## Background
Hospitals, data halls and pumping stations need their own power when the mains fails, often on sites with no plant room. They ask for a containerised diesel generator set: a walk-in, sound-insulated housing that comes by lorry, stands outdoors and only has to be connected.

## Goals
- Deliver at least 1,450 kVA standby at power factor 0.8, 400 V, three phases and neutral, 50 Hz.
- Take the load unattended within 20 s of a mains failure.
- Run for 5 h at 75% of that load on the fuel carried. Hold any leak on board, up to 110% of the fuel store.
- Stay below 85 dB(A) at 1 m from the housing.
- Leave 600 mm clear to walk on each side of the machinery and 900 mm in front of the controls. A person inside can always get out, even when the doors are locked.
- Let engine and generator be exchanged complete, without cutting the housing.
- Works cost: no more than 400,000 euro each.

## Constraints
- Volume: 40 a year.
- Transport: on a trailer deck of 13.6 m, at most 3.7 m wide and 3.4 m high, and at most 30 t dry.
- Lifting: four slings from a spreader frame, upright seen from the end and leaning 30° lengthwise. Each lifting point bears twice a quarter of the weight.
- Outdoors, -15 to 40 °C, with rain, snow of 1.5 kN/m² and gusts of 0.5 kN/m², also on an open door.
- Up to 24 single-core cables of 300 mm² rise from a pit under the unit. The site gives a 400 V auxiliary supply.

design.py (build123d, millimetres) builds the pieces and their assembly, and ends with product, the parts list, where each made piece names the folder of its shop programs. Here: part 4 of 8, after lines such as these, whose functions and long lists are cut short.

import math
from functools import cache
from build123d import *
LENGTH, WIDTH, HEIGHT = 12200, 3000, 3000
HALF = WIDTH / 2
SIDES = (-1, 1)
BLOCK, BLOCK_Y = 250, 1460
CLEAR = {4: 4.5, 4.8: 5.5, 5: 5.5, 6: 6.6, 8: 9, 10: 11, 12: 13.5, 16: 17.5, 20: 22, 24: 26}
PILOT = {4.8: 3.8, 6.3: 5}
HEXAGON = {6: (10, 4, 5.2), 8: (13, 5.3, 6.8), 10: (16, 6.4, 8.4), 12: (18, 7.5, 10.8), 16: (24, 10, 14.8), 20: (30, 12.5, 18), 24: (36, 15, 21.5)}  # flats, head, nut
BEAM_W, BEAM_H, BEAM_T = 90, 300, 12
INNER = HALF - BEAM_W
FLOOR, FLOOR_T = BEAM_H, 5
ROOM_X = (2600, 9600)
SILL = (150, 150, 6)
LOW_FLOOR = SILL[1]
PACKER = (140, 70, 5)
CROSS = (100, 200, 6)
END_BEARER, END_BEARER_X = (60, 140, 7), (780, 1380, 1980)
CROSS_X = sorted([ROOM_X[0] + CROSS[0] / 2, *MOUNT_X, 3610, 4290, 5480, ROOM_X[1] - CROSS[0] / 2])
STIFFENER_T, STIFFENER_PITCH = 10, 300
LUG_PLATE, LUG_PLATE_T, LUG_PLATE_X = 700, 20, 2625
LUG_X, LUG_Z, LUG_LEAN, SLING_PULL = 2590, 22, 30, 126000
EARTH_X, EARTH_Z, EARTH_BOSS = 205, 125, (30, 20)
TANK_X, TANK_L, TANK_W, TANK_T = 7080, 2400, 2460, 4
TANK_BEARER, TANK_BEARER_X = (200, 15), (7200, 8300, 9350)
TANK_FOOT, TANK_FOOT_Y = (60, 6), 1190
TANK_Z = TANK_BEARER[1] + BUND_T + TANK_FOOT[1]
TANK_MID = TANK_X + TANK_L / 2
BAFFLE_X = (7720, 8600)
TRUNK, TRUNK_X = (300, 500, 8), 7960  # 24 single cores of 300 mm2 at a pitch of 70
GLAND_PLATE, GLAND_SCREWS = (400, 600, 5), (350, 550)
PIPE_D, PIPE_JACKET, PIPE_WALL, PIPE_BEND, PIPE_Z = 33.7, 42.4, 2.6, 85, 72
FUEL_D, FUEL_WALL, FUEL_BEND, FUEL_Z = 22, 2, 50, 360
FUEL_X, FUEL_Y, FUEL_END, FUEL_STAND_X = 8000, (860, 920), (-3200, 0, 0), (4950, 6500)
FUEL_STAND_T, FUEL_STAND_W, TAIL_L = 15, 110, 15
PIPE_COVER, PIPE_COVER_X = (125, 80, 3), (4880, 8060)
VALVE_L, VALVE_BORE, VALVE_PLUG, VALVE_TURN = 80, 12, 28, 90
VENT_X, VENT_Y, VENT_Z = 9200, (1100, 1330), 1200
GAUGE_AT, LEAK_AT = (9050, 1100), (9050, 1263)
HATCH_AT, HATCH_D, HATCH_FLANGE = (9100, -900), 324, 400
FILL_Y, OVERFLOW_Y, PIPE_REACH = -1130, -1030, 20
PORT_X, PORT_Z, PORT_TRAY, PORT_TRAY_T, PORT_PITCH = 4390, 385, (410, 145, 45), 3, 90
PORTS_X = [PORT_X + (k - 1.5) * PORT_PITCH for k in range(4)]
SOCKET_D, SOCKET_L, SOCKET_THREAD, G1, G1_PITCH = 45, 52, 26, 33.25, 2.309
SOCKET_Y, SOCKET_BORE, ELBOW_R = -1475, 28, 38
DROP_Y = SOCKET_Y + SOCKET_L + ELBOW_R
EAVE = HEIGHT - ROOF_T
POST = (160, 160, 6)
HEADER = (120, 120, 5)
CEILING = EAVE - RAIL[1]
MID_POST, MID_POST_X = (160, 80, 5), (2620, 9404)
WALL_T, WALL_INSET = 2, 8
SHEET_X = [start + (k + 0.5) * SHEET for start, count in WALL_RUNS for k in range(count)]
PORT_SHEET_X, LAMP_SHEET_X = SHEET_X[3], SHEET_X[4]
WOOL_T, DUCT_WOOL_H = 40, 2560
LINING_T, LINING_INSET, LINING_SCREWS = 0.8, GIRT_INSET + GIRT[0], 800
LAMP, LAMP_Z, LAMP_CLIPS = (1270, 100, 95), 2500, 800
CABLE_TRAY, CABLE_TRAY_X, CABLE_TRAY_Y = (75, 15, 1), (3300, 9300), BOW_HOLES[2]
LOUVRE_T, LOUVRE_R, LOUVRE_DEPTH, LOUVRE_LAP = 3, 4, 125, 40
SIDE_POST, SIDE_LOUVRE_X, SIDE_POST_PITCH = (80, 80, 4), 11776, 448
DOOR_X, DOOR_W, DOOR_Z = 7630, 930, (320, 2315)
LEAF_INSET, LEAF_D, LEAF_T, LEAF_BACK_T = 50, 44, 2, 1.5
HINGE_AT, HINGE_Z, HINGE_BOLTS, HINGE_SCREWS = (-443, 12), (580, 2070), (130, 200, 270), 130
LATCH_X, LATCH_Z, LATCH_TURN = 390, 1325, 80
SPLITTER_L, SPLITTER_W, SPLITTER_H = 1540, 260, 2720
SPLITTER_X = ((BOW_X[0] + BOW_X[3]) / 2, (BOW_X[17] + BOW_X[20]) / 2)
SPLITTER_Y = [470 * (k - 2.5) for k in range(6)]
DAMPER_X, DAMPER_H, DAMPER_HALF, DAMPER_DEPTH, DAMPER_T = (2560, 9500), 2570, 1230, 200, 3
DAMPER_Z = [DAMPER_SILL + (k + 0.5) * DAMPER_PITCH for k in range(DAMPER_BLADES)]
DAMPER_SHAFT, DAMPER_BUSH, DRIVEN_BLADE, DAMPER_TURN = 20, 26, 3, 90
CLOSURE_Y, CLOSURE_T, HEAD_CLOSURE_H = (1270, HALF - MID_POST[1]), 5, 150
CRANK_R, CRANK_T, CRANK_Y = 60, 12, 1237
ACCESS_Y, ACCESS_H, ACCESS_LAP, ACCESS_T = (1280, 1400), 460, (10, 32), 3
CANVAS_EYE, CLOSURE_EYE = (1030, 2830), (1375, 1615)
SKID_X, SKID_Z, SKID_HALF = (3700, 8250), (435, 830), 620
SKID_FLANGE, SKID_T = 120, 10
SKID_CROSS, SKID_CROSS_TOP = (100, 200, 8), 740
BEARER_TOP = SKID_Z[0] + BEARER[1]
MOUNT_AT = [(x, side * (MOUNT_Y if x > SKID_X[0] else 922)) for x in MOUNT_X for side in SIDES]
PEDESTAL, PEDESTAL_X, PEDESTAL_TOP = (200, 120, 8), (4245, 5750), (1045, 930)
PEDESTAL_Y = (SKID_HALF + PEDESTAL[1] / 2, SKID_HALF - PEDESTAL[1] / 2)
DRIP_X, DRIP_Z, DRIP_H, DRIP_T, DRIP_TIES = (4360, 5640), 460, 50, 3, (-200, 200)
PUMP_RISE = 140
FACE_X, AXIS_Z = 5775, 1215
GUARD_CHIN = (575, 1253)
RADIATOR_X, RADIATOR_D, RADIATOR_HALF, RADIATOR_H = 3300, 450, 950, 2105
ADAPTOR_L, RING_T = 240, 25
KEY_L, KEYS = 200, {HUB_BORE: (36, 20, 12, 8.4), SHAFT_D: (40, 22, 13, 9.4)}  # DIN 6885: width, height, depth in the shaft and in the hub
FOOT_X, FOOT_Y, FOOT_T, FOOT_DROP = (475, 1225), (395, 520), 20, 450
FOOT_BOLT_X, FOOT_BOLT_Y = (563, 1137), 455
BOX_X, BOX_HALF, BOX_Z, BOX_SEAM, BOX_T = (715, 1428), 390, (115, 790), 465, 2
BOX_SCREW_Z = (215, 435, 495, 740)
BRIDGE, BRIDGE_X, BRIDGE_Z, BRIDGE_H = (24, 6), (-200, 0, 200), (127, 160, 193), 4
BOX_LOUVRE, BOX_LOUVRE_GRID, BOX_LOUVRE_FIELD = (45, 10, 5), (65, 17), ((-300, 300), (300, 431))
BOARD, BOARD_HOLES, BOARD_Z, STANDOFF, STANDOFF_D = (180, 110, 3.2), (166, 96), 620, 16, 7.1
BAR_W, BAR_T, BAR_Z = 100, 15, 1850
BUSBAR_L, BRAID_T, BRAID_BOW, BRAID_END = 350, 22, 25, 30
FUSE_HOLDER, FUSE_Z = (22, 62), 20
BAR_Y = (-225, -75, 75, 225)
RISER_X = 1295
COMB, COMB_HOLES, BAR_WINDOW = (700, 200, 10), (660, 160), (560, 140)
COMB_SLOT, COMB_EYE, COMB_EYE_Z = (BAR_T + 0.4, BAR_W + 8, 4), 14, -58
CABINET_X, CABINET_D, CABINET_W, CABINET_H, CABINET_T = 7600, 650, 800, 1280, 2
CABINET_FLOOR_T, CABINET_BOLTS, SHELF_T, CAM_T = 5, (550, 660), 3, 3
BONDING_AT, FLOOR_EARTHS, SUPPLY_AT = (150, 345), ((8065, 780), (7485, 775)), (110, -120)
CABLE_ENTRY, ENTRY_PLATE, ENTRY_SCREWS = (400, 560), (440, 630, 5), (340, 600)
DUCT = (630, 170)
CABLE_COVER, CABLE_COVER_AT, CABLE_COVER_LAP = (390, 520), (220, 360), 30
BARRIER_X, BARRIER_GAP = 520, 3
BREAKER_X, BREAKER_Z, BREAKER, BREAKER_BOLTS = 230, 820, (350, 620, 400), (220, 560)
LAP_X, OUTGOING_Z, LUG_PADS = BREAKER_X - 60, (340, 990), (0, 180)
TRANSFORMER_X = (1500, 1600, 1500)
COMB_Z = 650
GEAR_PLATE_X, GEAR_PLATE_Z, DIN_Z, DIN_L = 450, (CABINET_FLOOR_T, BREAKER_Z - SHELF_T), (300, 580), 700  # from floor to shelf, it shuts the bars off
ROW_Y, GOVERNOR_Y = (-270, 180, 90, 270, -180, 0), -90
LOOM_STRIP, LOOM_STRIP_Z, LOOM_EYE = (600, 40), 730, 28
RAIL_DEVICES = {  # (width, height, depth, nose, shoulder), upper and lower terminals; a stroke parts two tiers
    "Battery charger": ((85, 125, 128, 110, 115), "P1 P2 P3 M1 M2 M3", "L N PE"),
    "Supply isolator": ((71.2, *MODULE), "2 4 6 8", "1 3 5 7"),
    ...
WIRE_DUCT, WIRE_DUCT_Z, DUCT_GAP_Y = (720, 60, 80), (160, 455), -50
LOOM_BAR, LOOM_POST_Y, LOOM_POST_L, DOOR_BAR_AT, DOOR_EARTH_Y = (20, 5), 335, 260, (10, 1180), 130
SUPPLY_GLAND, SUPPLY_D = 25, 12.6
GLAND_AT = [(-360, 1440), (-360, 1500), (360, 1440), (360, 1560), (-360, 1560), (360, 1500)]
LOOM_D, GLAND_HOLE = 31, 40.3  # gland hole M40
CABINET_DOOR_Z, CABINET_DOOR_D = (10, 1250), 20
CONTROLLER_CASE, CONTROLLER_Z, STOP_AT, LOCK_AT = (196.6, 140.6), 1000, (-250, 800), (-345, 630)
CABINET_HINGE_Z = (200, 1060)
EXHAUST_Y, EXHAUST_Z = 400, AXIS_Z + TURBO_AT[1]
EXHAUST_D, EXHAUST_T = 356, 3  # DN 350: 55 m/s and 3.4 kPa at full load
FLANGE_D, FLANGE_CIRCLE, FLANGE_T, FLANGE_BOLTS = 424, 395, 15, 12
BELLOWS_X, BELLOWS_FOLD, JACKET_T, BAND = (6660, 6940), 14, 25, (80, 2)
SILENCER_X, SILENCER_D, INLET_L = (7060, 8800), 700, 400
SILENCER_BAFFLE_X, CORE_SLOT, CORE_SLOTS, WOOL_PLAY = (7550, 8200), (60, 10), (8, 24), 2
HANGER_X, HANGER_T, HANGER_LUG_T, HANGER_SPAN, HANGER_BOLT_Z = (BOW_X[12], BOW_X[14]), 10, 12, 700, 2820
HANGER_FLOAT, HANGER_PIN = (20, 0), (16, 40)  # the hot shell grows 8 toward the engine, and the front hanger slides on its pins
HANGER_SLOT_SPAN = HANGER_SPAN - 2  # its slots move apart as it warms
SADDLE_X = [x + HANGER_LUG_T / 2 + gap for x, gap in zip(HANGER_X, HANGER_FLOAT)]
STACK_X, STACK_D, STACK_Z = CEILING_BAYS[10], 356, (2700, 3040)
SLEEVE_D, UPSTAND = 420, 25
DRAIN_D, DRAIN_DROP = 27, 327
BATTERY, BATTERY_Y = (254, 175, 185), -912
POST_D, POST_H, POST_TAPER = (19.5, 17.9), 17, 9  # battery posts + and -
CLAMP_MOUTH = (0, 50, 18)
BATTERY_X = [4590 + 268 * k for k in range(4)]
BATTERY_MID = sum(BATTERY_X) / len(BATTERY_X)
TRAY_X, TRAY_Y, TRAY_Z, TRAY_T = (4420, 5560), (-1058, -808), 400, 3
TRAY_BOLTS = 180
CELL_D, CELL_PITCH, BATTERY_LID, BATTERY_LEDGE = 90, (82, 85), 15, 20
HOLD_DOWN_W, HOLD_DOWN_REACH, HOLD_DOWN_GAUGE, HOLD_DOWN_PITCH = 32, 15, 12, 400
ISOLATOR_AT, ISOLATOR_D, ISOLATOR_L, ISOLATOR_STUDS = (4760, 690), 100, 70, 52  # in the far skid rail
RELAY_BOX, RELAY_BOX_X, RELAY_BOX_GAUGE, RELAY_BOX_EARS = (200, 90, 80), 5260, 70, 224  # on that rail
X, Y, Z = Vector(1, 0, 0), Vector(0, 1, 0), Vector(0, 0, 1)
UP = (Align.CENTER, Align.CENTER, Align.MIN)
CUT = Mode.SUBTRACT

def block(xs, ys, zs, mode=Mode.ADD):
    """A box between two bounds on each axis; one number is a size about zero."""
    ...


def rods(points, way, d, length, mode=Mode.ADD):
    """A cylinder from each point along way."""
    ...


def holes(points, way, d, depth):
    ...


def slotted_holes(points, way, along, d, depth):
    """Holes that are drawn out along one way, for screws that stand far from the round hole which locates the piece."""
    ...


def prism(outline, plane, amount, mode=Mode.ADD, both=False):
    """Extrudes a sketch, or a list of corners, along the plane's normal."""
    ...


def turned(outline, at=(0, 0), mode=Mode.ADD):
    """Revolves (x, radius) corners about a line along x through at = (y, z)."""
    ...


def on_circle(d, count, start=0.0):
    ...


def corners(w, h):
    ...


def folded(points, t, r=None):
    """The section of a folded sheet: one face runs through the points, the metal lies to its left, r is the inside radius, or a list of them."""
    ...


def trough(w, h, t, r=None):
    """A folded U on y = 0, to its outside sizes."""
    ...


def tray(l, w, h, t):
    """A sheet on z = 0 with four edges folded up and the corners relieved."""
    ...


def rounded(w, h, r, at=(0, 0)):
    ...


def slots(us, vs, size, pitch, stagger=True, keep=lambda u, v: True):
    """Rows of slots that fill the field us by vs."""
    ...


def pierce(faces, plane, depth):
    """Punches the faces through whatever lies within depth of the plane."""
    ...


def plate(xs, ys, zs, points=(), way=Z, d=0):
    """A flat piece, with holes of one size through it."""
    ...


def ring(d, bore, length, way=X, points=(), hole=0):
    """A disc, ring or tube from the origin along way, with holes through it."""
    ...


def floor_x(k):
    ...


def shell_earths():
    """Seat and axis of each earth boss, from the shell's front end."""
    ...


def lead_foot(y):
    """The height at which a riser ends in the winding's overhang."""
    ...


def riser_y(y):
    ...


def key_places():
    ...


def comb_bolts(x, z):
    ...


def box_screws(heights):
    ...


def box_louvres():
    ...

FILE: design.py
@cache
def make_louvred_panel():
    l, w, h = BOX_LOUVRE
    with BuildPart() as hood:
        prism([(0, w / 2), (0, -w / 2), (-h, -w / 2)], Plane.YZ, l / 2, both=True)
        prism([(-l / 2, 0), (l / 2, 0), (l / 2 - h, -h), (h - l / 2, -h)], Plane.XY, w, Mode.INTERSECT, both=True)
    spots = box_louvres()
    with BuildPart() as part:
        block(BOX_X[1] - BOX_X[0], (-BOX_T, 0), (BOX_Z[0], BOX_SEAM - 0.5))
        with Locations(*((p.X, -BOX_T, p.Y) for p in spots)):
            add(hood.part)
        with Locations(*((p.X, 0, p.Y) for p in spots)):
            add(hood.part, mode=CUT)
        for x, z in ((x, z) for x in BRIDGE_X for z in BRIDGE_Z):  # lanced bridges for the loom's ties
            for skin, mode in ((BOX_T, Mode.ADD), (0, CUT)):
                span = BRIDGE[0] / 2 + 0.4 * (skin - BOX_T / 2)
                prism([(x - span, -skin), (x - span + BRIDGE_H, -BRIDGE_H - skin), (x + span - BRIDGE_H, -BRIDGE_H - skin), (x + span, -skin)], Plane.XY.offset(z), BRIDGE[1] / 2, mode, both=True)
        holes(box_screws(BOX_SCREW_Z[:2]), -Y, CLEAR[6], BOX_T)
    return part.part


def lid_screws():
    return corners(BOX_X[1] - BOX_X[0] - 36, 500)


@cache
def make_terminal_box_lid():
    with BuildPart() as part:
        add(tray(BOX_X[1] - BOX_X[0] + 12, 2 * BOX_HALF + 16, 27, BOX_T))
        holes(lid_screws(), Z, CLEAR[6], BOX_T)
    return part.part


@cache
def make_regulator_board():
    return plate(*BOARD[:2], (0, BOARD[2]), corners(*BOARD_HOLES), Z, CLEAR[4])


@cache
def make_board_standoff():
    return ring(STANDOFF_D, 4, STANDOFF, Z)


# ---------------------------------------------------------------- busbars and switchgear


def lap_holes(x, z):
    """Two M16 across the diagonal of a lap, about its middle; they press it with 12 MPa."""
    return [(x + side * 25, 0, z + side * 25) for side in SIDES]


def riser(y):
    with BuildPart() as part:
        add(plate(BAR_W, BAR_T, (lead_foot(riser_y(y)) + AXIS_Z - BAR_Z, BAR_W / 2), lap_holes(0, 0), Y, CLEAR[16]))
        holes([(-BAR_W / 2, 0, FUSE_Z)], X, 6, 14)
    return part.part


@cache
def make_tap_holder():
    """It screws into a riser's edge, so that no thin wire lies before its fuse."""
    with BuildPart() as part:
        rods([(0, 0, 0)], Z, *FUSE_HOLDER)
        chamfer(part.edges().sort_by(Axis.Z)[-1], 4)
        rods([(0, 0, 0)], -Z, 6, 10)
    return part.part


@cache
def make_inner_riser():
    return riser(BAR_Y[1])


@cache
def make_outer_riser():
    return riser(BAR_Y[0])


@cache
def make_busbar():
    return plate((0, BUSBAR_L), BAR_T, BAR_W, lap_holes(BAR_W / 2, 0), Y, CLEAR[16])


@cache
def make_flexible_link():
    """Bowed braid between two pressed ends; it takes up vibration, growth and misalignment."""
    length = CABINET_X + LAP_X + BAR_W / 2 - FACE_X - RISER_X - BUSBAR_L
    start, end, y = BRAID_END, length - BAR_W - BRAID_END, -BRAID_T / 2
    with BuildPart() as part:
        prism(folded([(start, y), (start + 30, y), ((start + end) / 2, y + BRAID_BOW), (end - 30, y), (end, y)], BRAID_T, 80), Plane.XY, BAR_W / 2, both=True)
        for span in ((0, start), (end, length)):
            block(span, BAR_T, BAR_W)
        holes([Vector(p) - Y * BAR_T for p in lap_holes(length - BAR_W / 2, 0)], Y, CLEAR[16], 2 * BAR_T)
    return part.part


@cache
def make_outgoing_bar():
    length = OUTGOING_Z[1] - OUTGOING_Z[0]
    with BuildPart() as part:
        add(plate(BAR_W, BAR_T, (0, length), lap_holes(0, length - BAR_W / 2), Y, CLEAR[16]))
        holes([(side * 25, -BAR_T / 2, pad + z) for pad in LUG_PADS for side in SIDES for z in (20, 60)], Y, CLEAR[12], BAR_T)  # bar end 100, twice: eight lugs
    return part.part


@cache
def make_bar_comb():
    with BuildPart() as part:
        block((0, COMB[2]), *COMB[:2])
        for y in BAR_Y:
            prism(rounded(*COMB_SLOT, (y, 0)), Plane.YZ, COMB[2], CUT)
        holes(comb_bolts(0, 0), X, CLEAR[5], COMB[2])
        holes([(0, 0, COMB_EYE_Z)], X, COMB_EYE, COMB[2])  # for the transformers' leads
    return part.part


@cache
def make_current_transformer():
    with BuildPart() as part:
        block(130, (-70, 86), (0, 30))
        block(BAR_W + 0.5, BAR_T + 0.5, (0, 30), CUT)  # CT window
        holes([(0, 0, 0)], Z, 80.4, 30)
        holes([(0, 0, 15)], X, 5, 65)
    return part.part


@cache
def make_bus_duct_half():
    with BuildPart() as part:
        prism(trough(DUCT[0], DUCT[1] / 2, CABINET_T), Plane.YZ, (CABINET_X - FACE_X - BOX_X[1]) / 2, both=True)
        pierce(slots((-175, 175), (-280, 280), (100, 6), (120, 20), False), Plane.XY, 3)  # vents
    return part.part


def cabinet_lid_screws():
    return [(x, side * CABINET_W / 2, CABINET_H - 13) for x in (100, CABINET_D - 100) for side in SIDES]


def cable_cover_screws():
    return [(CABLE_COVER_AT[0] + x, -CABINET_W / 2, CABLE_COVER_AT[1] + z) for x, z in corners(*(size - CABLE_COVER_LAP for size in CABLE_COVER))]


@cache
def make_cabinet_shell():
    half = CABINET_W / 2
    with BuildPart() as part:
        prism(folded([(CABINET_D, half - 30), (CABINET_D, half), (0, half), (0, -half), (CABINET_D, -half), (CABINET_D, 30 - half)], CABINET_T), Plane.XY.offset(CABINET_FLOOR_T), CABINET_H - CABINET_FLOOR_T)
        prism(rounded(*BAR_WINDOW, 10, (0, BAR_Z - SKID_CROSS_TOP)), Plane.YZ, CABINET_T, CUT)
        holes([(0, y, z - SKID_CROSS_TOP) for y, z in GLAND_AT], X, GLAND_HOLE, CABINET_T)
        holes([p for p in cabinet_lid_screws() if p[1] < 0], Y, PILOT[4.8], CABINET_W)
        prism(rounded(*(size - 2 * CABLE_COVER_LAP for size in CABLE_COVER), 15, CABLE_COVER_AT), Plane.XZ.offset(half), -CABINET_T, CUT)  # the load cables are bolted on through here
        holes(cable_cover_screws(), Y, PILOT[4.8], CABINET_T)
    return part.part


@cache
def make_cable_cover():
    with BuildPart() as part:
        prism(rounded(*CABLE_COVER, 8, CABLE_COVER_AT), Plane.XZ, CABINET_T)
        holes([(x, 0, z) for x, _, z in cable_cover_screws()], -Y, CLEAR[4.8], CABINET_T)
    return part.part


@cache
def make_cabinet_floor():
    with BuildPart() as part:
        block(CABINET_D, CABINET_W, (0, CABINET_FLOOR_T))
        prism(rounded(*CABLE_ENTRY, 30), Plane.XY, CABINET_FLOOR_T, CUT)
        holes(corners(*ENTRY_SCREWS), Z, 6, CABINET_FLOOR_T)
        holes(corners(*CABINET_BOLTS), Z, CLEAR[12], CABINET_FLOOR_T)
        holes([BONDING_AT], Z, 12, CABINET_FLOOR_T)
    return part.part


def supply_entry():
    """Over the trunk's gland, seen from the middle of the cabinet's floor."""
    return (TRUNK_X + SUPPLY_AT[0] - CABINET_X - CABINET_D / 2, SUPPLY_AT[1], -ENTRY_PLATE[2])

@cache
def make_entry_plate():
    with BuildPart() as part:
        prism(rounded(*ENTRY_PLATE[:2], 8), Plane.XY, -ENTRY_PLATE[2])  # aluminium, so that the single cores don't heat it
        holes(corners(*ENTRY_SCREWS), -Z, CLEAR[6], ENTRY_PLATE[2])
        holes([supply_entry()], Z, SUPPLY_GLAND + 0.3, ENTRY_PLATE[2])  # gland hole M25
    return part.part


@cache
def make_cabinet_lid():
    with BuildPart() as part:
        add(tray(CABINET_D + 2 * CABINET_T, CABINET_W + 2 * CABINET_T, 30, CABINET_T))
        pierce(slots((-280, 180), (20, 360), (100, 8), (120, 20), False), Plane.XY, 3)  # arc and heat vents, on the side away from the silencer
        holes([(x - CABINET_D / 2, -CABINET_W, CABINET_H + 2 * CABINET_T - z) for x, y, z in cabinet_lid_screws() if y < 0], Y, CLEAR[4.8], 2 * CABINET_W)
    return part.part


@cache
def make_breaker_shelf():
    with BuildPart() as part:
        prism(trough(BREAKER[0], 45, SHELF_T), Plane.XZ, CABINET_W / 2 - CABINET_T, both=True)
        holes(corners(*BREAKER_BOLTS), Z, CLEAR[10], SHELF_T)
    return part.part


@cache
def make_breaker_barrier():
    with BuildPart() as part:
        block((0, CABINET_T), CABINET_W - 2 * CABINET_T, (0, CABINET_H - BREAKER_Z))  # keeps hands from the bars when the door is open
        block((0, CABINET_T), BREAKER[1] + 2 * BARRIER_GAP, (0, BREAKER[2] + BARRIER_GAP), CUT)
    return part.part


def breaker_laps():
    """Heights of the breaker's upper and lower terminals over the cabinet's foot."""
    return (BAR_Z - SKID_CROSS_TOP, OUTGOING_Z[1] - BAR_W / 2)


def breaker_nuts(side):
    """Where the bolts enter the terminals of one side, which carry captive nuts."""
    return [(x, y + side * BAR_T / 2, z) for y in BAR_Y if y * side > 0 for lap in breaker_laps() for x, _, z in lap_holes(LAP_X - BREAKER_X, lap - BREAKER_Z)]


@cache
def make_air_breaker():
    depth, width, height = BREAKER
    with BuildPart() as part:
        block((0, depth - 30), width, (0, height))
        block((depth - 30, depth + 10), 330, (40, height - 40))
        block((depth + 10, depth + 22), (90, 125), (80, 320))  # charging lever
        rods([(depth + 10, y, 250) for y in (-30, 30)], X, 30, 6)  # open and close buttons
        for y in BAR_Y:
            block((60, 230), (y - 50, y + 50), (height - 12, height), CUT)  # arc chute
            for z in breaker_laps():
                block((-BAR_W - 10, 0), (riser_y(y) - BAR_T / 2, riser_y(y) + BAR_T / 2), (z - BREAKER_Z - BAR_W / 2, z - BREAKER_Z + BAR_W / 2))
        for side in SIDES:
            rods(breaker_nuts(side), Y * side, 28, BAR_T + HEXAGON[16][2])
            holes(breaker_nuts(side), Y * side, 16, BAR_T + HEXAGON[16][2])
        holes([(depth / 2 + x, y, 0) for x, y in corners(*BREAKER_BOLTS)], Z, 10, 25)
    return part.part


@cache
def make_comb_cleat():
    with BuildPart() as part:
        prism(folded([(90, 0), (0, 0), (0, -40)], SHELF_T), Plane.YZ, COMB[1] / 2, both=True)
        holes([(side * COMB_HOLES[1] / 2, (CABINET_W - COMB_HOLES[0]) / 2 - CABINET_T, 0) for side in SIDES], -Z, 5, SHELF_T)
    return part.part


@cache
def make_gear_plate():
    with BuildPart() as part:
        prism(trough(GEAR_PLATE_Z[1] - GEAR_PLATE_Z[0], 25, CABINET_T), Plane.YZ, CABINET_W / 2 - CABINET_T, both=True)
        holes([(side * (DIN_L / 2 - 15), z - sum(GEAR_PLATE_Z) / 2, 0) for side in SIDES for z in DIN_Z], Z, PILOT[4.8], CABINET_T)
        prism(rounded(*LOOM_STRIP, 8, (0, LOOM_STRIP_Z - sum(GEAR_PLATE_Z) / 2)), Plane.XY, CABINET_T, CUT)
    return part.part


@cache
def make_loom_grommet():
    with BuildPart() as part:
        prism(rounded(*LOOM_STRIP, 8), Plane.XY, -CABINET_T)
        for z in (0, -CABINET_T - 2):
            prism(rounded(*(size + 3 for size in LOOM_STRIP), 9), Plane.XY.offset(z), 2)
        holes([(y, 0, 2) for y in (*ROW_Y[:-1], GOVERNOR_Y)], -Z, LOOM_EYE, CABINET_T + 4)
    return part.part


@cache
def make_din_rail():
    with BuildPart() as part:
        half = [(13.5, 0), (13.5, 6.5), (17.5, 6.5), (17.5, 7.5), (12.5, 7.5), (12.5, 1)]  # DIN rail 35 x 7.5
        prism(half + [(-u, v) for u, v in reversed(half)], Plane.YZ, DIN_L / 2, both=True)
        holes([(side * (DIN_L / 2 - 15), 0, 0) for side in SIDES], Z, 5.3, 1)
    return part.part


def device_pins(name, side):
    """The mouths of a rail device's upper (1) or lower (-1) terminals."""
    (w, h, *_, shoulder), upper, lower = RAIL_DEVICES[name]
    tiers = [tier.split() for tier in (upper if side > 0 else lower).split("/")]
    return {pin: (w * ((k + 0.5) / len(tier) - 0.5), side * h / 2, 0.55 * shoulder + 5.5 + 12 * n) for n, tier in enumerate(tiers) for k, pin in enumerate(tier)}


@cache
def make_rail_device(name):
    w, h, depth, nose, shoulder = RAIL_DEVICES[name][0]
    with BuildPart() as part:
        block(w, h, (0, shoulder + 5.5))
        block(w, nose, (0, depth + 5.5))
        block(w, 32, (0, 5.5), CUT)
        block(w, 35.2, (4.3, 5.5), CUT)  # DIN foot
        for side in SIDES:
            holes(device_pins(name, side).values(), -Y * side, 4.5, 10)
    return part.part


@cache
def make_wire_duct():
    length, w, h = WIRE_DUCT
    with BuildPart() as part:
        block(length, w, (0, h))
        block(length, w - 3, (2, h - 1.5), CUT)
        pierce(slots((-length / 2, length / 2), (8, h - 4), (14, h - 12), (20, h)), Plane.XZ, w)
        block((DUCT_GAP_Y - 5, DUCT_GAP_Y + 25), w, (8, h - 4), CUT)  # two fingers are broken out for the trunk
    return part.part


@cache
def make_loom_post():
    return plate((0, LOOM_BAR[1]), LOOM_BAR[0], (-LOOM_POST_L, 0))


@cache
def make_door_loom_bar():
    return plate((-LOOM_BAR[1], 0), CABINET_W - 2 * CABINET_T, LOOM_BAR[0], [(0, DOOR_EARTH_Y, 0)], X, 6)


@cache
def make_supply_gland():
    with BuildPart() as part:
        with BuildSketch():
            RegularPolygon(16, 6, major_radius=False)
        extrude(amount=6)
        rods([(0, 0, 30)], -Z, SUPPLY_GLAND, 44)  # gland M25
        holes([(0, 0, 30)], -Z, SUPPLY_D, 44)
    return part.part


@cache
def make_conduit_gland():
    with BuildPart() as part:
        with BuildSketch():
            RegularPolygon(23, 6, major_radius=False)
        extrude(amount=8)
        rods([(0, 0, -10)], Z, 40, 40)  # gland M40
        holes([(0, 0, -10)], Z, LOOM_D, 40)
    return part.part


@cache
def make_cabinet_door():
    middle = sum(CABINET_DOOR_Z) / 2
    with BuildPart() as part:
        add(tray(CABINET_DOOR_Z[1] - CABINET_DOOR_Z[0], CABINET_W, CABINET_DOOR_D - 1, CABINET_T), rotation=(0, -90, 0))
        block((-CABINET_T, 0), 197, (CONTROLLER_Z - middle - 70.5, CONTROLLER_Z - middle + 70.5), CUT)
        holes([(0, y, z - middle) for y, z in (STOP_AT, LOCK_AT)], -X, 22.5, CABINET_T)  # 22 mm holes
    return part.part


def cabinet_hinge_half(side):
    """A lift-off hinge's barrel with its welding flag; the lower half's flag lies on the shell, the upper one's on the door."""
    with BuildPart() as part:
        rods([(0, 0, 0)], Z * side, 16, 50)
        block((side * 2, side * 15), (-10, -4), (side * 2, side * 50))
        rods([(0, 0, 0)], Z, 9 if side < 0 else 9.1, 36 + side, Mode.ADD if side < 0 else CUT)
    return part.part


@cache
def make_cabinet_hinge_pin():
    return cabinet_hinge_half(-1)


@cache
def make_cabinet_hinge_barrel():
    return cabinet_hinge_half(1)


@cache
def make_controller():
    with BuildPart() as part:
        block(214, 158, (0, 6))
        block(171, (-36, 62), (5.5, 6), CUT)
        block(*CONTROLLER_CASE, (-39, 0))
        prism([(-99.1, -CABINET_T), (99.1, -CABINET_T), (98, -10), (-98, -10)], Plane.XZ, 30, both=True)  # clips
        rods([(35 * k, -57, 6) for k in range(-2, 3)], Z, 20, 1.5)
    return part.part


@cache
def make_stop_button_body():
    with BuildPart() as part:
        rods([(0, 0, 0)], Z, 30, 11)
        rods([(0, 0, 0)], -Z, 22, 45)  # 22 mm device
        holes([(0, 0, 11)], -Z, 16.1, 11)
    return part.part


@cache
def make_stop_button_head():
    with BuildPart() as part:
        rods([(0, 0, 16)], Z, 40, 16)
        fillet(part.edges().group_by(Axis.Z)[-1], 7)
        rods([(0, 0, 5)], Z, 16, 11)
    return part.part


@cache
def make_cabinet_lock_body():
    with BuildPart() as part:
        rods([(0, 0, 0)], Z, 28, 5)
        rods([(0, 0, 0)], -Z, 22, CABINET_DOOR_D + CABINET_T - 0.1)
        holes([(0, 0, 5)], -Z, 12.1, 40)
    return part.part


@cache
def make_cabinet_lock_knob():
    seat = CABINET_DOOR_D + CABINET_T
    with BuildPart() as part:
        rods([(0, 0, 5)], Z, 24, 6)
        prism(rounded(10, 44, 4), Plane.XY.offset(11), 18)
        rods([(0, 0, 5)], -Z, 12, 5 + seat)
        block(8, 8, (-seat - 2.8, -seat))
        holes([(0, 0, -seat - 3)], Z, 6, 14)
    return part.part


@cache
def make_cabinet_lock_cam():
    with BuildPart() as part:
        prism(rounded(56, 20, 6, (-17, 0)), Plane.XY, -CAM_T)
        block(8.1, 8.1, (-CAM_T, 0), CUT)
    return part.part


# ---------------------------------------------------------------- exhaust


def flange_bolts(x):
    return [(x, *p) for p in on_circle(FLANGE_CIRCLE, FLANGE_BOLTS, 15)]


@cache
def make_exhaust_bellows():
    length, r = BELLOWS_X[1] - BELLOWS_X[0], EXHAUST_D / 2
    folds = [(80 + 20 * k + dx, r + dr) for k in range(6) for dx, dr in ((2, 0), (6, BELLOWS_FOLD), (14, BELLOWS_FOLD), (18, 0))]
    with BuildPart() as part:
        turned([(0, r - EXHAUST_T), (0, FLANGE_D / 2), (FLANGE_T, FLANGE_D / 2), (FLANGE_T, r), *folds, (length, r), (length, r - EXHAUST_T)])
        holes(flange_bolts(0), X, CLEAR[12], FLANGE_T)
    return part.part


@cache
def make_bellows_jacket():
    """From inside the turbocharger guard, it covers the engine's outlet, the flanges, the bellows, the inlet and the silencer's front; its lacing draws it in behind the bolt heads."""
    front, flange, outlet, rim = SILENCER_X[0] - BELLOWS_X[0], FLANGE_D / 2, EXHAUST_D / 2, SILENCER_D / 2 + WOOL_T
    start, step, waist = FACE_X + GUARD_CHIN[0] + JACKET_T - BELLOWS_X[0], -FLANGE_T - JACKET_T, FLANGE_T + HEXAGON[12][1]
    outside = [(start, outlet + JACKET_T), (step, outlet + JACKET_T), (step, flange + JACKET_T), (front - WOOL_T, flange + JACKET_T), (front - WOOL_T, rim), (front, rim)]
    inside = [(front, flange), (waist + 50, flange), (waist + 50, outlet), (waist, outlet), (waist, flange), (-FLANGE_T, flange), (-FLANGE_T, outlet), (start, outlet)]
    with BuildPart() as part:
        turned(outside + inside)
    return part.part


@cache
def make_exhaust_clamp():
    (width, t), r = BAND, EXHAUST_D / 2
    with BuildPart() as part:
        rods([(-width / 2, 0, 0)], X, EXHAUST_D + 2 * t, width)
        block(width, (r, r + 24), 30)
        block(width, (0, r + 24), 6, CUT)
        holes([(-width / 2, 0, 0)], X, EXHAUST_D, width)
        rods([(side * width / 4, r + 14, -25) for side in SIDES], Z, 10, 50)
    return part.part


@cache
def make_silencer_inlet():
    return ring(EXHAUST_D, EXHAUST_D - 2 * EXHAUST_T, INLET_L)


@cache
def make_silencer_core():
    length, (along, around) = SILENCER_BAFFLE_X[1] - SILENCER_BAFFLE_X[0] + 60, CORE_SLOTS
    with BuildPart() as part:
        add(ring(EXHAUST_D, EXHAUST_D - 2 * EXHAUST_T, length))
        with Locations(*(Rot(360 * (n + 0.5) / around, 0, 0) * Pos(length / 2 + (k - (along - 1) / 2) * (CORE_SLOT[0] + 15), 0, EXHAUST_D / 2) for n in range(around) for k in range(along))):
            Box(*CORE_SLOT, 4 * EXHAUST_T, mode=CUT)  # the sound passes into the wool
    return part.part


@cache
def make_silencer_baffle():
    return ring(SILENCER_D - 2 * EXHAUST_T - 0.4, EXHAUST_D + 0.4, EXHAUST_T)


@cache
def make_silencer_end():
    return ring(SILENCER_D - 2 * EXHAUST_T - 0.4, 0, EXHAUST_T, X, [(0, 0, -DRAIN_DROP)], DRAIN_D + 0.3)


@cache
def make_condensate_drain():
    with BuildPart() as part:
        add(ring(DRAIN_D, 19, 34))
        with BuildSketch(Plane.YZ.offset(34)):
            RegularPolygon(12, 6, major_radius=False)
        extrude(amount=8)
    return part.part


@cache
def make_silencer_wool():
    return ring(SILENCER_D - 2 * EXHAUST_T - WOOL_PLAY, EXHAUST_D + WOOL_PLAY / 2, SILENCER_BAFFLE_X[1] - SILENCER_BAFFLE_X[0] - EXHAUST_T)


@cache
def make_silencer_shell():
    inside = SILENCER_D / 2 - EXHAUST_T
    with BuildPart() as part:
        add(ring(SILENCER_D, 2 * inside, SILENCER_X[1] - SILENCER_X[0]))
        rims = [[(STACK_X - SILENCER_X[0] + x, z * math.tan(math.asin(y / inside)), z) for x, y in on_circle(STACK_D + 0.4, 48)] for z in (inside / 2, SILENCER_D)]
        loft([Face(Wire(Edge.make_spline(rim, periodic=True, parameters=list(range(len(rim) + 1))))) for rim in rims], ruled=True, mode=CUT)  # the stack's hole is cut before rolling
    return part.part


@cache
def make_silencer_lagging():
    with BuildPart() as part:
        add(ring(SILENCER_D + 2 * WOOL_T, SILENCER_D, SILENCER_X[1] - SILENCER_X[0]))
        holes([(STACK_X - SILENCER_X[0], 0, 0)], Z, STACK_D + 2, SILENCER_D)
        for x in SADDLE_X:
            prism(saddle_outline(), Plane.YZ.offset(x - SILENCER_X[0]), HANGER_T, CUT)
    return part.part


@cache
def make_rear_lagging():
    """A cap over the end plate; a socket spanner reaches the drain's plug through it."""
    with BuildPart() as part:
        add(ring(SILENCER_D + 2 * WOOL_T, 0, WOOL_T + JACKET_T))
        holes([(0, 0, -DRAIN_DROP)], X, DRAIN_D + 5, WOOL_T + JACKET_T)
    return part.part


@cache
def make_exhaust_stack():
    return ring(STACK_D, STACK_D - 2 * EXHAUST_T, STACK_Z[1] - STACK_Z[0], Z)


def saddle_outline():
    rise, half = HANGER_BOLT_Z - EXHAUST_Z, HANGER_SPAN / 2 + 40
    right = [(SILENCER_D / 2 - 40, 130), (half, rise - 35), (half, rise + 50)]
    return right + [(-y, z) for y, z in reversed(right)]


def saddle():
    """It holds the shell from above, so that nothing bare hangs under the lagging."""
    with BuildPart() as part:
        prism(saddle_outline(), Plane.YZ, HANGER_T)
        holes([(0, 0, 0)], X, SILENCER_D, HANGER_T)
    return part.part


@cache
def make_silencer_hanger():
    with BuildPart() as part:
        add(saddle())
        holes([(0, side * HANGER_SPAN / 2, HANGER_BOLT_Z - EXHAUST_Z) for side in SIDES], X, CLEAR[12], HANGER_T)
    return part.part


@cache
def make_sliding_hanger():
    with BuildPart() as part:
        add(saddle())
        slotted_holes([(0, side * HANGER_SLOT_SPAN / 2, HANGER_BOLT_Z - EXHAUST_Z) for side in SIDES], X, Y, HANGER_PIN[0] + 0.4, HANGER_T)
    return part.part


@cache
def make_hanger_pin():
    with BuildPart() as part:
        rods([(0, 0, 0)], -Z, 12, 18)
        rods([(0, 0, 0)], Z, *HANGER_PIN)
        rods([(0, 0, HANGER_PIN[1])], Z, 24, 11)
    return part.part


@cache
def make_hanger_lug():
    return plate(HANGER_LUG_T, 80, (-35, CEILING - HANGER_BOLT_Z), [(0, 0, 0)], X, 12)


def rain_cap_hinge():
    return Vector(STACK_D / 2 + 30, 0, 8)


@cache
def make_rain_cap_collar():
    pin = rain_cap_hinge()
    with BuildPart() as part:
        rods([(0, 0, -12)], Z, STACK_D + 8, 12)
        rods([(0, 0, -12)], Z, SLEEVE_D + 60, 2)  # weather skirt over the sleeve
        for side in SIDES:
            block((pin.X - 12, pin.X + 12), (side * 30.2, side * 36), (-10, pin.Z + 10))
        rods([pin - Y * 36], Y, 10, 72)
        holes([(0, 0, -12)], Z, STACK_D, 12)
    return part.part


@cache
def make_rain_cap_flap():
    pin = rain_cap_hinge()
    with BuildPart() as part:
        rods([(0, 0, 0)], Z, STACK_D + 16, 2)
        block((0, pin.X), 60, (0, 5))
        rods([pin - Y * 30], Y, 20, 60)
        holes([pin - Y * 30], Y, 10.2, 60)
    return part.part


# ---------------------------------------------------------------- batteries


def battery_posts():
    return [(-88, -58, BATTERY[2]), (88, -58, BATTERY[2])]


def battery_post(at, d, mode=Mode.ADD):
    with Locations(at):
        Cone(d / 2, (d - POST_H / POST_TAPER) / 2, POST_H, align=UP, mode=mode)


def battery_cells(play=0):
    with BuildSketch() as sketch:
        with GridLocations(*CELL_PITCH, 3, 2):
            Circle(CELL_D / 2 + play)
        Rectangle(2 * CELL_PITCH[0], CELL_PITCH[1])
    return sketch.sketch


@cache
def make_battery_case():
    (l, w, h), root = BATTERY, 110
    with BuildPart() as part:
        prism(battery_cells(), Plane.XY, h - BATTERY_LID)
        block(2 * CELL_PITCH[0], w - 2, (0, BATTERY_LEDGE))  # the ledge by which it is held down
        prism(folded([(-l / 2, root), (-l / 2, h), (l / 2, h), (l / 2, root)], 2, 4), Plane.XZ, 8, both=True)  # carrying strap
        block(l + 6, 20, (root - 5, root + 25))
        prism(rounded(100, 24, 6), Plane.XY.offset(h), 6)
    return part.part


@cache
def make_battery_top():
    with BuildPart() as part:
        prism(rounded(*BATTERY[:2], 36), Plane.XY.offset(BATTERY[2]), -BATTERY_LID)
        fillet(part.edges().group_by(Axis.Z)[-1], 6)
        for post, d in zip(battery_posts(), POST_D):
            battery_post(post, d)
    return part.part


@cache
def make_post_clamp(d):
    with BuildPart() as part:
        rods([(0, 0, 2)], Z, 34, 28)
        fillet(part.edges().group_by(Axis.Z)[-1], 8)
        rods([CLAMP_MOUTH], -Y, 22, 44)
        block(20, (-28, 0), (2, 16))
        block(3, (-28, 0), (2, 16), CUT)
        rods([(-16, -21, 9)], X, 11, 32)  # pinch bolt
        battery_post((0, 0, 0), d, CUT)
    return part.part


def hold_down_bolts():
    """From the middle of the row of batteries."""
    return [(k * HOLD_DOWN_PITCH, TRAY_Y[0] + 2 * TRAY_T + HOLD_DOWN_GAUGE - BATTERY_Y, 0) for k in (-1, 0, 1)]


@cache
def make_battery_tray():
    middle = sum(TRAY_Y) / 2
    with BuildPart() as part:
        prism(trough(TRAY_Y[1] - TRAY_Y[0], 45, TRAY_T), Plane.YZ, TRAY_X[1] - TRAY_X[0])
        holes([(x + BATTERY_MID - TRAY_X[0], y + BATTERY_Y - middle, 0) for x, y, _ in hold_down_bolts()], Z, 6, TRAY_T)
    return part.part


def ledge_strip(section):
    """A strip along the row, whose teeth reach between the cells and over the ledges."""
    with BuildPart() as part:
        prism(section, Plane.YZ, TRAY_X[1] - BATTERY_MID, both=True)
        for x in BATTERY_X:
            prism(battery_cells(0.5), Plane((x - BATTERY_MID, 0, BATTERY_LEDGE)), TRAY_T, CUT)
    return part.part


@cache
def make_battery_stop():
    near, far = BATTERY[1] / 2 - HOLD_DOWN_REACH, TRAY_Y[1] - TRAY_T - BATTERY_Y
    return ledge_strip([(y, BATTERY_LEDGE + z) for y, z in ((near, 0), (far, 0), (far, TRAY_T), (near, TRAY_T))])


@cache
def make_battery_hold_down():
    edge = TRAY_Y[0] + 2 * TRAY_T - BATTERY_Y
    with BuildPart() as part:
        add(ledge_strip(folded([(edge, 0), (edge + HOLD_DOWN_W, 0), (edge + HOLD_DOWN_W, BATTERY_LEDGE), (HOLD_DOWN_REACH - BATTERY[1] / 2, BATTERY_LEDGE)], TRAY_T)))
        holes(hold_down_bolts(), Z, CLEAR[6], TRAY_T)
    return part.part


def tray_bolts():
    return [(x, sum(TRAY_Y) / 2 + side * TRAY_BOLTS / 2) for x in (TRAY_X[0] + 20, TRAY_X[1] - 20) for side in SIDES]


@cache
def make_tray_leg():
    h = TRAY_Z - TRAY_T - FLOOR
    with BuildPart() as part:
        prism(folded([(-45, h - TRAY_T), (0, h - TRAY_T), (0, 0), (50, 0)], TRAY_T), Plane.XZ, (TRAY_Y[1] - TRAY_Y[0]) / 2, both=True)
        holes([(30, side * TRAY_BOLTS / 2, 0) for side in SIDES], Z, CLEAR[8], TRAY_T)
    return part.part


def isolator_studs():
    return [(*p, -ISOLATOR_L) for p in corners(ISOLATOR_STUDS, ISOLATOR_STUDS)]


@cache
def make_isolator_body():
    with BuildPart() as part:
        rods([(0, 0, 0)], Z, ISOLATOR_D + 20, 8)
        rods([(0, 0, 0)], -Z, ISOLATOR_D, ISOLATOR_L)
        rods(isolator_studs(), -Z, 12, 28)
        holes([(0, 0, 8)], -Z, 16.1, 40)
    return part.part


@cache
def make_isolator_handle():
    with BuildPart() as part:
        rods([(0, 0, 8)], -Z, 16, 38)
        rods([(0, 0, 8)], Z, 60, 8)
        prism(rounded(100, 16, 7), Plane.XY.offset(16), 28)
        holes([(36, -8, 30)], Y, 9, 16)  # for a padlock
    return part.part


@cache
def make_starter_relay_box():
    with BuildPart() as part:
        prism(rounded(*RELAY_BOX[:2], 8), Plane.XY, RELAY_BOX[2])
        fillet(part.edges().group_by(Axis.Z)[-1], 4)
        block(RELAY_BOX_EARS + 20, 30, (0, 4))
        holes([(side * RELAY_BOX_EARS / 2, 0, 0) for side in SIDES], Z, CLEAR[6], 4)
    return part.part


# ---------------------------------------------------------------- places


def facing(point, way, across=None):
    """A place whose z points along way."""
    return Plane(origin=point, x_dir=across, z_dir=way).location


def toward(side):
    """Turns a piece drawn for +y to that side."""
    return Rot(0, 0, 90 - 90 * side)


def both_ends(x):
    return (x, LENGTH - x)


def on_wall(side, x, z, inset=0):
    """y points into the room."""
    return Pos(x, side * (HALF - inset), z) * toward(-side)


def on_axis(x, angle=0):
    return ENGINE * Pos(x, 0, 0) * Rot(angle, 0, 0)


def on_exhaust(x):
    return Pos(x, EXHAUST_Y, EXHAUST_Z)


def on_rail(rail, start, count=1, pitch=0):
    return [DIN_RAILS[rail] * Pos(start + k * pitch, 0, 2) for k in range(count)]


def on_cabinet_door(y, z):
    return CABINET * facing((CABINET_D + CABINET_DOOR_D, y, z), X, Y)


TURN, FLIP = Rot(0, 0, 180), Rot(180, 0, 0)
ON_BLOCKS = Pos(0, 0, BLOCK)
ENDS = [Pos(), Pos(LENGTH, 0, 0) * TURN]
BEAM_LINES = [ENDS[1] * Pos(0, -INNER, BEAM_H) * FLIP, ENDS[1] * Pos(0, INNER, 0)]
LUG_WAY = Z.rotate(Axis.Y, LUG_LEAN)
EARTH_POINTS = [facing((x, side * (INNER + BEAM_T), EARTH_Z), Y * side) for side in SIDES for x in both_ends(EARTH_X)] + [Pos(*at, FLOOR) for at in FLOOR_EARTHS]
PORTS = [facing((x, SOCKET_Y, PORT_Z), -Y) for x in PORTS_X]
GAUGE, LEAK_SWITCH = (Pos(*at, FLOOR - FLOOR_T - TANK_T + SOCKET_L) for at in (GAUGE_AT, LEAK_AT))
FUEL_PIPES = [Pos(FUEL_X, y, FUEL_Z) for y in FUEL_Y]
FUEL_VALVE = FUEL_PIPES[0] * Pos(FUEL_END) * Pos(-VALVE_L / 2, 0, 0)
PANELS = [(side, x) for side in SIDES for x in SHEET_X]
LINED = [(side, x) for side, x in PANELS if ROOM_X[0] < x < ROOM_X[1]]
LAMPS = [on_wall(side, LAMP_SHEET_X, LAMP_Z, LINING_INSET + LINING_T) for side in SIDES]
CEILING_WAY = Pos(0, CABLE_TRAY_Y, CEILING - LINING_T - CABLE_TRAY[1])
SIDE_LOUVRES = [on_wall(side, SIDE_LOUVRE_X, 0) for side in SIDES]
DOORS = [on_wall(side, DOOR_X, 0) for side in SIDES]
HINGES = [door * Pos(*HINGE_AT, z) for door in DOORS for z in HINGE_Z]
LATCHES = [door * Pos(LATCH_X, LEAF_INSET, LATCH_Z) for door in DOORS]
SPLITTERS = [Pos(x, y, LOW_FLOOR) * toward(-side) for x, side in zip(SPLITTER_X, SIDES) for y in SPLITTER_Y]
SPLITTER_RAILS = [Pos(x + side * SPLITTER_L / 2, 0, 0) * toward(side) * at for x, out in zip(SPLITTER_X, SIDES) for side in (-out, out) for at in (Pos(0, 0, LOW_FLOOR), Pos(0, 0, CEILING) * FLIP)]
SPLITTER_ANGLES = [at for k, at in enumerate(SPLITTER_RAILS) if k % 4]
DAMPER_BAYS = [Pos(DAMPER_X[0], 0, FLOOR), Pos(DAMPER_X[1], 0, FLOOR) * TURN]
DAMPERS = [DAMPER_BAYS[0], DAMPER_BAYS[1] * Pos(0, 0, DAMPER_H) * FLIP]  # both actuators lie on the cable tray's side
DAMPER_AXES = [at * Pos(0, 0, z) for at in DAMPERS for z in DAMPER_Z]
CLOSURES = [[at * Pos((DAMPER_DEPTH + CLOSURE_T) / 2, way * side * CLOSURE_Y[0], 0) * toward(way * side) for at, side in zip(DAMPER_BAYS, SIDES)] for way in SIDES]
CLOSURE_EYES = [at * Pos(DAMPER_DEPTH / 2, -side * CLOSURE_EYE[0], CLOSURE_EYE[1]) for at, side in zip(DAMPER_BAYS, SIDES)]
ACTUATOR_COVERS = [at * Pos(DAMPER_DEPTH / 2 + CLOSURE_T, sum(ACCESS_Y) / 2, DAMPER_H / 2) for at in DAMPERS]
CRANK_PIN = (X * CRANK_R).rotate(Axis.Y, DAMPER_TURN / 2)
SKID_CROSS_X = [DRIP_X[0] - SKID_CROSS[0] / 2, *(FACE_X + x for x in FOOT_BOLT_X), *(CABINET_X + (CABINET_D + side * CABINET_BOLTS[0]) / 2 for side in SIDES)]
ENGINE = Pos(FACE_X, 0, AXIS_Z)
FOOT_SEATS = [ENGINE * Pos(x, side * FOOT_BOLT_Y, FOOT_T - FOOT_DROP) for side in SIDES for x in FOOT_BOLT_X]
SHELL_BOSSES = [on_axis(ADAPTOR_L) * facing(at, way, X) for at, way in shell_earths()]
KEY_SEATS = [ENGINE * Pos(x, 0, d / 2 - KEYS[d][2]) for x, d in key_places()]
ISOLATOR = facing((ISOLATOR_AT[0], SKID_HALF + SKID_T, ISOLATOR_AT[1]), Y, X)
RELAY_BOX_SEAT = Pos(RELAY_BOX_X, SKID_HALF + RELAY_BOX_GAUGE, SKID_Z[1])
DRAIN_PUMP = Pos(PEDESTAL_X[0], -PEDESTAL_Y[0] - PEDESTAL[1] / 2, SKID_Z[1] + PUMP_RISE)
RADIATOR = Pos(RADIATOR_X, 0, BEARER_TOP)
BOX_SIDES = [ENGINE * Pos(sum(BOX_X) / 2, side * BOX_HALF, 0) * toward(-side) for side in SIDES]
BOX_LID = ENGINE * Pos(sum(BOX_X) / 2, 0, BOX_Z[1] + BOX_T)
REGULATOR = ENGINE * facing((BOX_X[0] + STANDOFF, 0, BOARD_Z), X, Y)
CABINET = Pos(CABINET_X, 0, SKID_CROSS_TOP)
CABINET_FLOOR = CABINET * Pos(CABINET_D / 2, 0, 0)
SHELF = CABINET * Pos(BREAKER_X + BREAKER[0] / 2, 0, BREAKER_Z) * FLIP
COMBS = [Pos(FACE_X + BOX_X[1] - 3, 0, BAR_Z) * TURN, CABINET * Pos(LAP_X, 0, COMB_Z) * Rot(0, -90, 0)]
TRANSFORMERS = [facing((FACE_X + x, y, BAR_Z), X, Z) for x, y in zip(TRANSFORMER_X, BAR_Y)]
TAPS = [facing((FACE_X + RISER_X, riser_y(y), BAR_Z + FUSE_Z), -X, Y) for y in BAR_Y]
LAP_CENTRES = [(FACE_X + RISER_X + BAR_W / 2, BAR_Z), *((CABINET_X + LAP_X, SKID_CROSS_TOP + z) for z in breaker_laps())]
LAPS = [facing((x, y, z), -Y * y) for centre in LAP_CENTRES for y in BAR_Y for x, _, z in lap_holes(*centre)]
DIN_RAILS = [CABINET * facing((GEAR_PLATE_X, 0, z), X, Y) for z in DIN_Z]
DOOR_BAR = CABINET * Pos(CABINET_D + DOOR_BAR_AT[0], 0, DOOR_BAR_AT[1])
CABINET_HINGES = [CABINET * Pos(CABINET_D + 0.5, CABINET_W / 2 + 10, z) for z in CABINET_HINGE_Z]
HANGERS = [Pos(x, EXHAUST_Y + side * HANGER_SPAN / 2, HANGER_BOLT_Z) for x in HANGER_X for side in SIDES]
RAIN_CAP = Pos(STACK_X, EXHAUST_Y, STACK_Z[1])
BATTERY_ROW = Pos(BATTERY_MID, BATTERY_Y, TRAY_Z)
BATTERIES = [Pos(x, BATTERY_Y, TRAY_Z) for x in BATTERY_X]

AT = {
    "Support block": [Pos(x, side * BLOCK_Y, -BLOCK) for x in (BLOCK / 2, LENGTH - BLOCK / 2) for side in SIDES],
    "Long base beam": BEAM_LINES,
    "Short base beam": [at * Pos(ROOM_X[1], 0, 0) for at in BEAM_LINES],
    "Beam end plate": [on_wall(side, x, BEAM_T) for side in SIDES for x in both_ends(STIFFENER_T / 2 + 2)],
    "Lug stiffener": [on_wall(side, x + k * STIFFENER_PITCH / 2, BEAM_T, LUG_PLATE_T) for side in SIDES for x in both_ends(LUG_PLATE_X) for k in SIDES],
    "Lug plate": [on_wall(side, x, BEAM_T) for side in SIDES for x in both_ends(LUG_PLATE_X)],
    "Lifting lug": [end * facing((LUG_X, side * HALF, LUG_Z), LUG_WAY.cross(Y * side), LUG_WAY) for end in ENDS for side in SIDES],
    "Earth boss": EARTH_POINTS,
    "Earth bolt": [at * Pos(0, 0, EARTH_BOSS[1]) for at in EARTH_POINTS],
    "End sill": [end * Pos(SILL[0] / 2, 0, SILL[1] / 2) for end in ENDS],
    "Corner packer": [end * Pos(PACKER[0] / 2, side * (INNER - PACKER[1] / 2), LOW_FLOOR) for end in ENDS for side in SIDES],
    "Cross member": [Pos(x, 0, FLOOR - FLOOR_T - CROSS[1] / 2) for x in CROSS_X],
    "End bearer": [end * Pos(x, 0, LOW_FLOOR - FLOOR_T - END_BEARER[1]) for end in ENDS for x in END_BEARER_X],
    "Outlet floor": [ENDS[0] * Pos(SILL[0], 0, LOW_FLOOR - FLOOR_T)],
    "Inlet floor": [ENDS[1] * Pos(SILL[0], 0, LOW_FLOOR - FLOOR_T)],
    "Floor plate": [Pos(floor_x(0), 0, FLOOR - FLOOR_T)],
    "Port floor plate": [Pos(floor_x(1), 0, FLOOR - FLOOR_T)],
    "Trunk floor plate": [Pos(floor_x(2), 0, FLOOR - FLOOR_T)],
    "Tank floor plate": [Pos(floor_x(3), 0, FLOOR - FLOOR_T)],
    "Mount pad": [Pos(*at, FLOOR) for at in MOUNT_AT[:4]],
    "Long mount pad": [Pos(*at, FLOOR) for at in MOUNT_AT[4:6]],
    "Tank bearer": [Pos(x, 0, 0) for x in TANK_BEARER_X],
    "Leak basin": [Pos(TANK_MID, 0, TANK_BEARER[1])],

    "Tank foot": [Pos(TANK_MID, side * TANK_FOOT_Y, TANK_Z - TANK_FOOT[1]) for side in SIDES],
    "Tank trough": [Pos(TANK_MID, 0, TANK_Z)],
    "Tank front": [Pos(TANK_X, 0, TANK_Z + TANK_T)],
    "Tank end": [Pos(TANK_X + TANK_L - TANK_T, 0, TANK_Z + TANK_T)],
    "Tank baffle": [Pos(x, 0, TANK_Z + TANK_T) for x in BAFFLE_X],
    "Tank lid": [Pos(TANK_MID, 0, FLOOR - FLOOR_T - TANK_T)],
    "Tank hatch": [Pos(*HATCH_AT, FLOOR - FLOOR_T - TANK_T)],
    "Cable trunk": [Pos(TRUNK_X, 0, TANK_BEARER[1])],
    "Trunk flange": [Pos(TRUNK_X, 0, FLOOR + UPSTAND - FLOOR_T)],
    "Gland plate": [Pos(TRUNK_X, 0, FLOOR + UPSTAND)],
    "Gland plate bolt": [Pos(TRUNK_X + x, y, FLOOR + UPSTAND + GLAND_PLATE[2]) for x, y in corners(*GLAND_SCREWS)],
    "Supply gland": [Pos(TRUNK_X, 0, FLOOR + UPSTAND + GLAND_PLATE[2]) * Pos(*SUPPLY_AT, 0), CABINET_FLOOR * Pos(supply_entry()) * FLIP],
    "Fill pipe": [Pos(PORTS_X[3], DROP_Y, FLOOR)],
    "Dump pipe": [Pos(PORTS_X[2], DROP_Y, FLOOR)],
    "Dump elbow": [Pos(TANK_X + PIPE_REACH, OVERFLOW_Y, PIPE_Z - ELBOW_R) * Rot(0, 0, -90)],
    "Fuel pipe": FUEL_PIPES,
    "Hose union": [FUEL_PIPES[1] * facing(FUEL_END, -X), *(at * facing(-Z * SOCKET_L, -Z) for at in PORTS[:2])],
    "Fuel valve body": [FUEL_VALVE],
    "Fuel valve lever": [FUEL_VALVE],
    "Fuel pipe stand": [Pos(x, sum(FUEL_Y) / 2, FLOOR) for x in FUEL_STAND_X],
    "Pipe cover": [Pos(PIPE_COVER_X[0], sum(FUEL_Y) / 2, FLOOR + PIPE_COVER[1]) * FLIP],
    "Pipe cover screw": [Pos(x + FUEL_STAND_T / 2, sum(FUEL_Y) / 2, FLOOR + PIPE_COVER[1]) for x in FUEL_STAND_X],
    "Vent pipe": [Pos(VENT_X, VENT_Y[0], FLOOR)],
    "Port bend": [Pos(x, SOCKET_Y + SOCKET_L, FLOOR) for x in PORTS_X[2:]],
    "Port socket": [*PORTS, GAUGE, LEAK_SWITCH],
    "Port plug": PORTS,
    "Level gauge": [GAUGE],
    "Leak switch": [LEAK_SWITCH],
    "Port tray": [facing((PORT_X, PORT_TRAY[2] + WALL_INSET - WALL_T - HALF, FLOOR + PORT_TRAY[1] / 2), -Y, X)],
    "Right corner post": [end * Pos(POST[0] / 2, POST[1] / 2 - HALF, FLOOR) for end in ENDS],
    "Left corner post": [end * Pos(POST[0] / 2, HALF - POST[1] / 2, FLOOR) for end in ENDS],
    "Mid post": [on_wall(side, x, FLOOR, MID_POST[1] / 2) for side in SIDES for x in MID_POST_X],
    "Louvre post": [at * Pos(k * SIDE_POST_PITCH / 2, LOUVRE_T + SIDE_POST[1] / 2, FLOOR) for at in SIDE_LOUVRES for k in SIDES],
    "End header": [end * Pos(HEADER[0] / 2, 0, EAVE - HEADER[1] / 2) for end in ENDS],
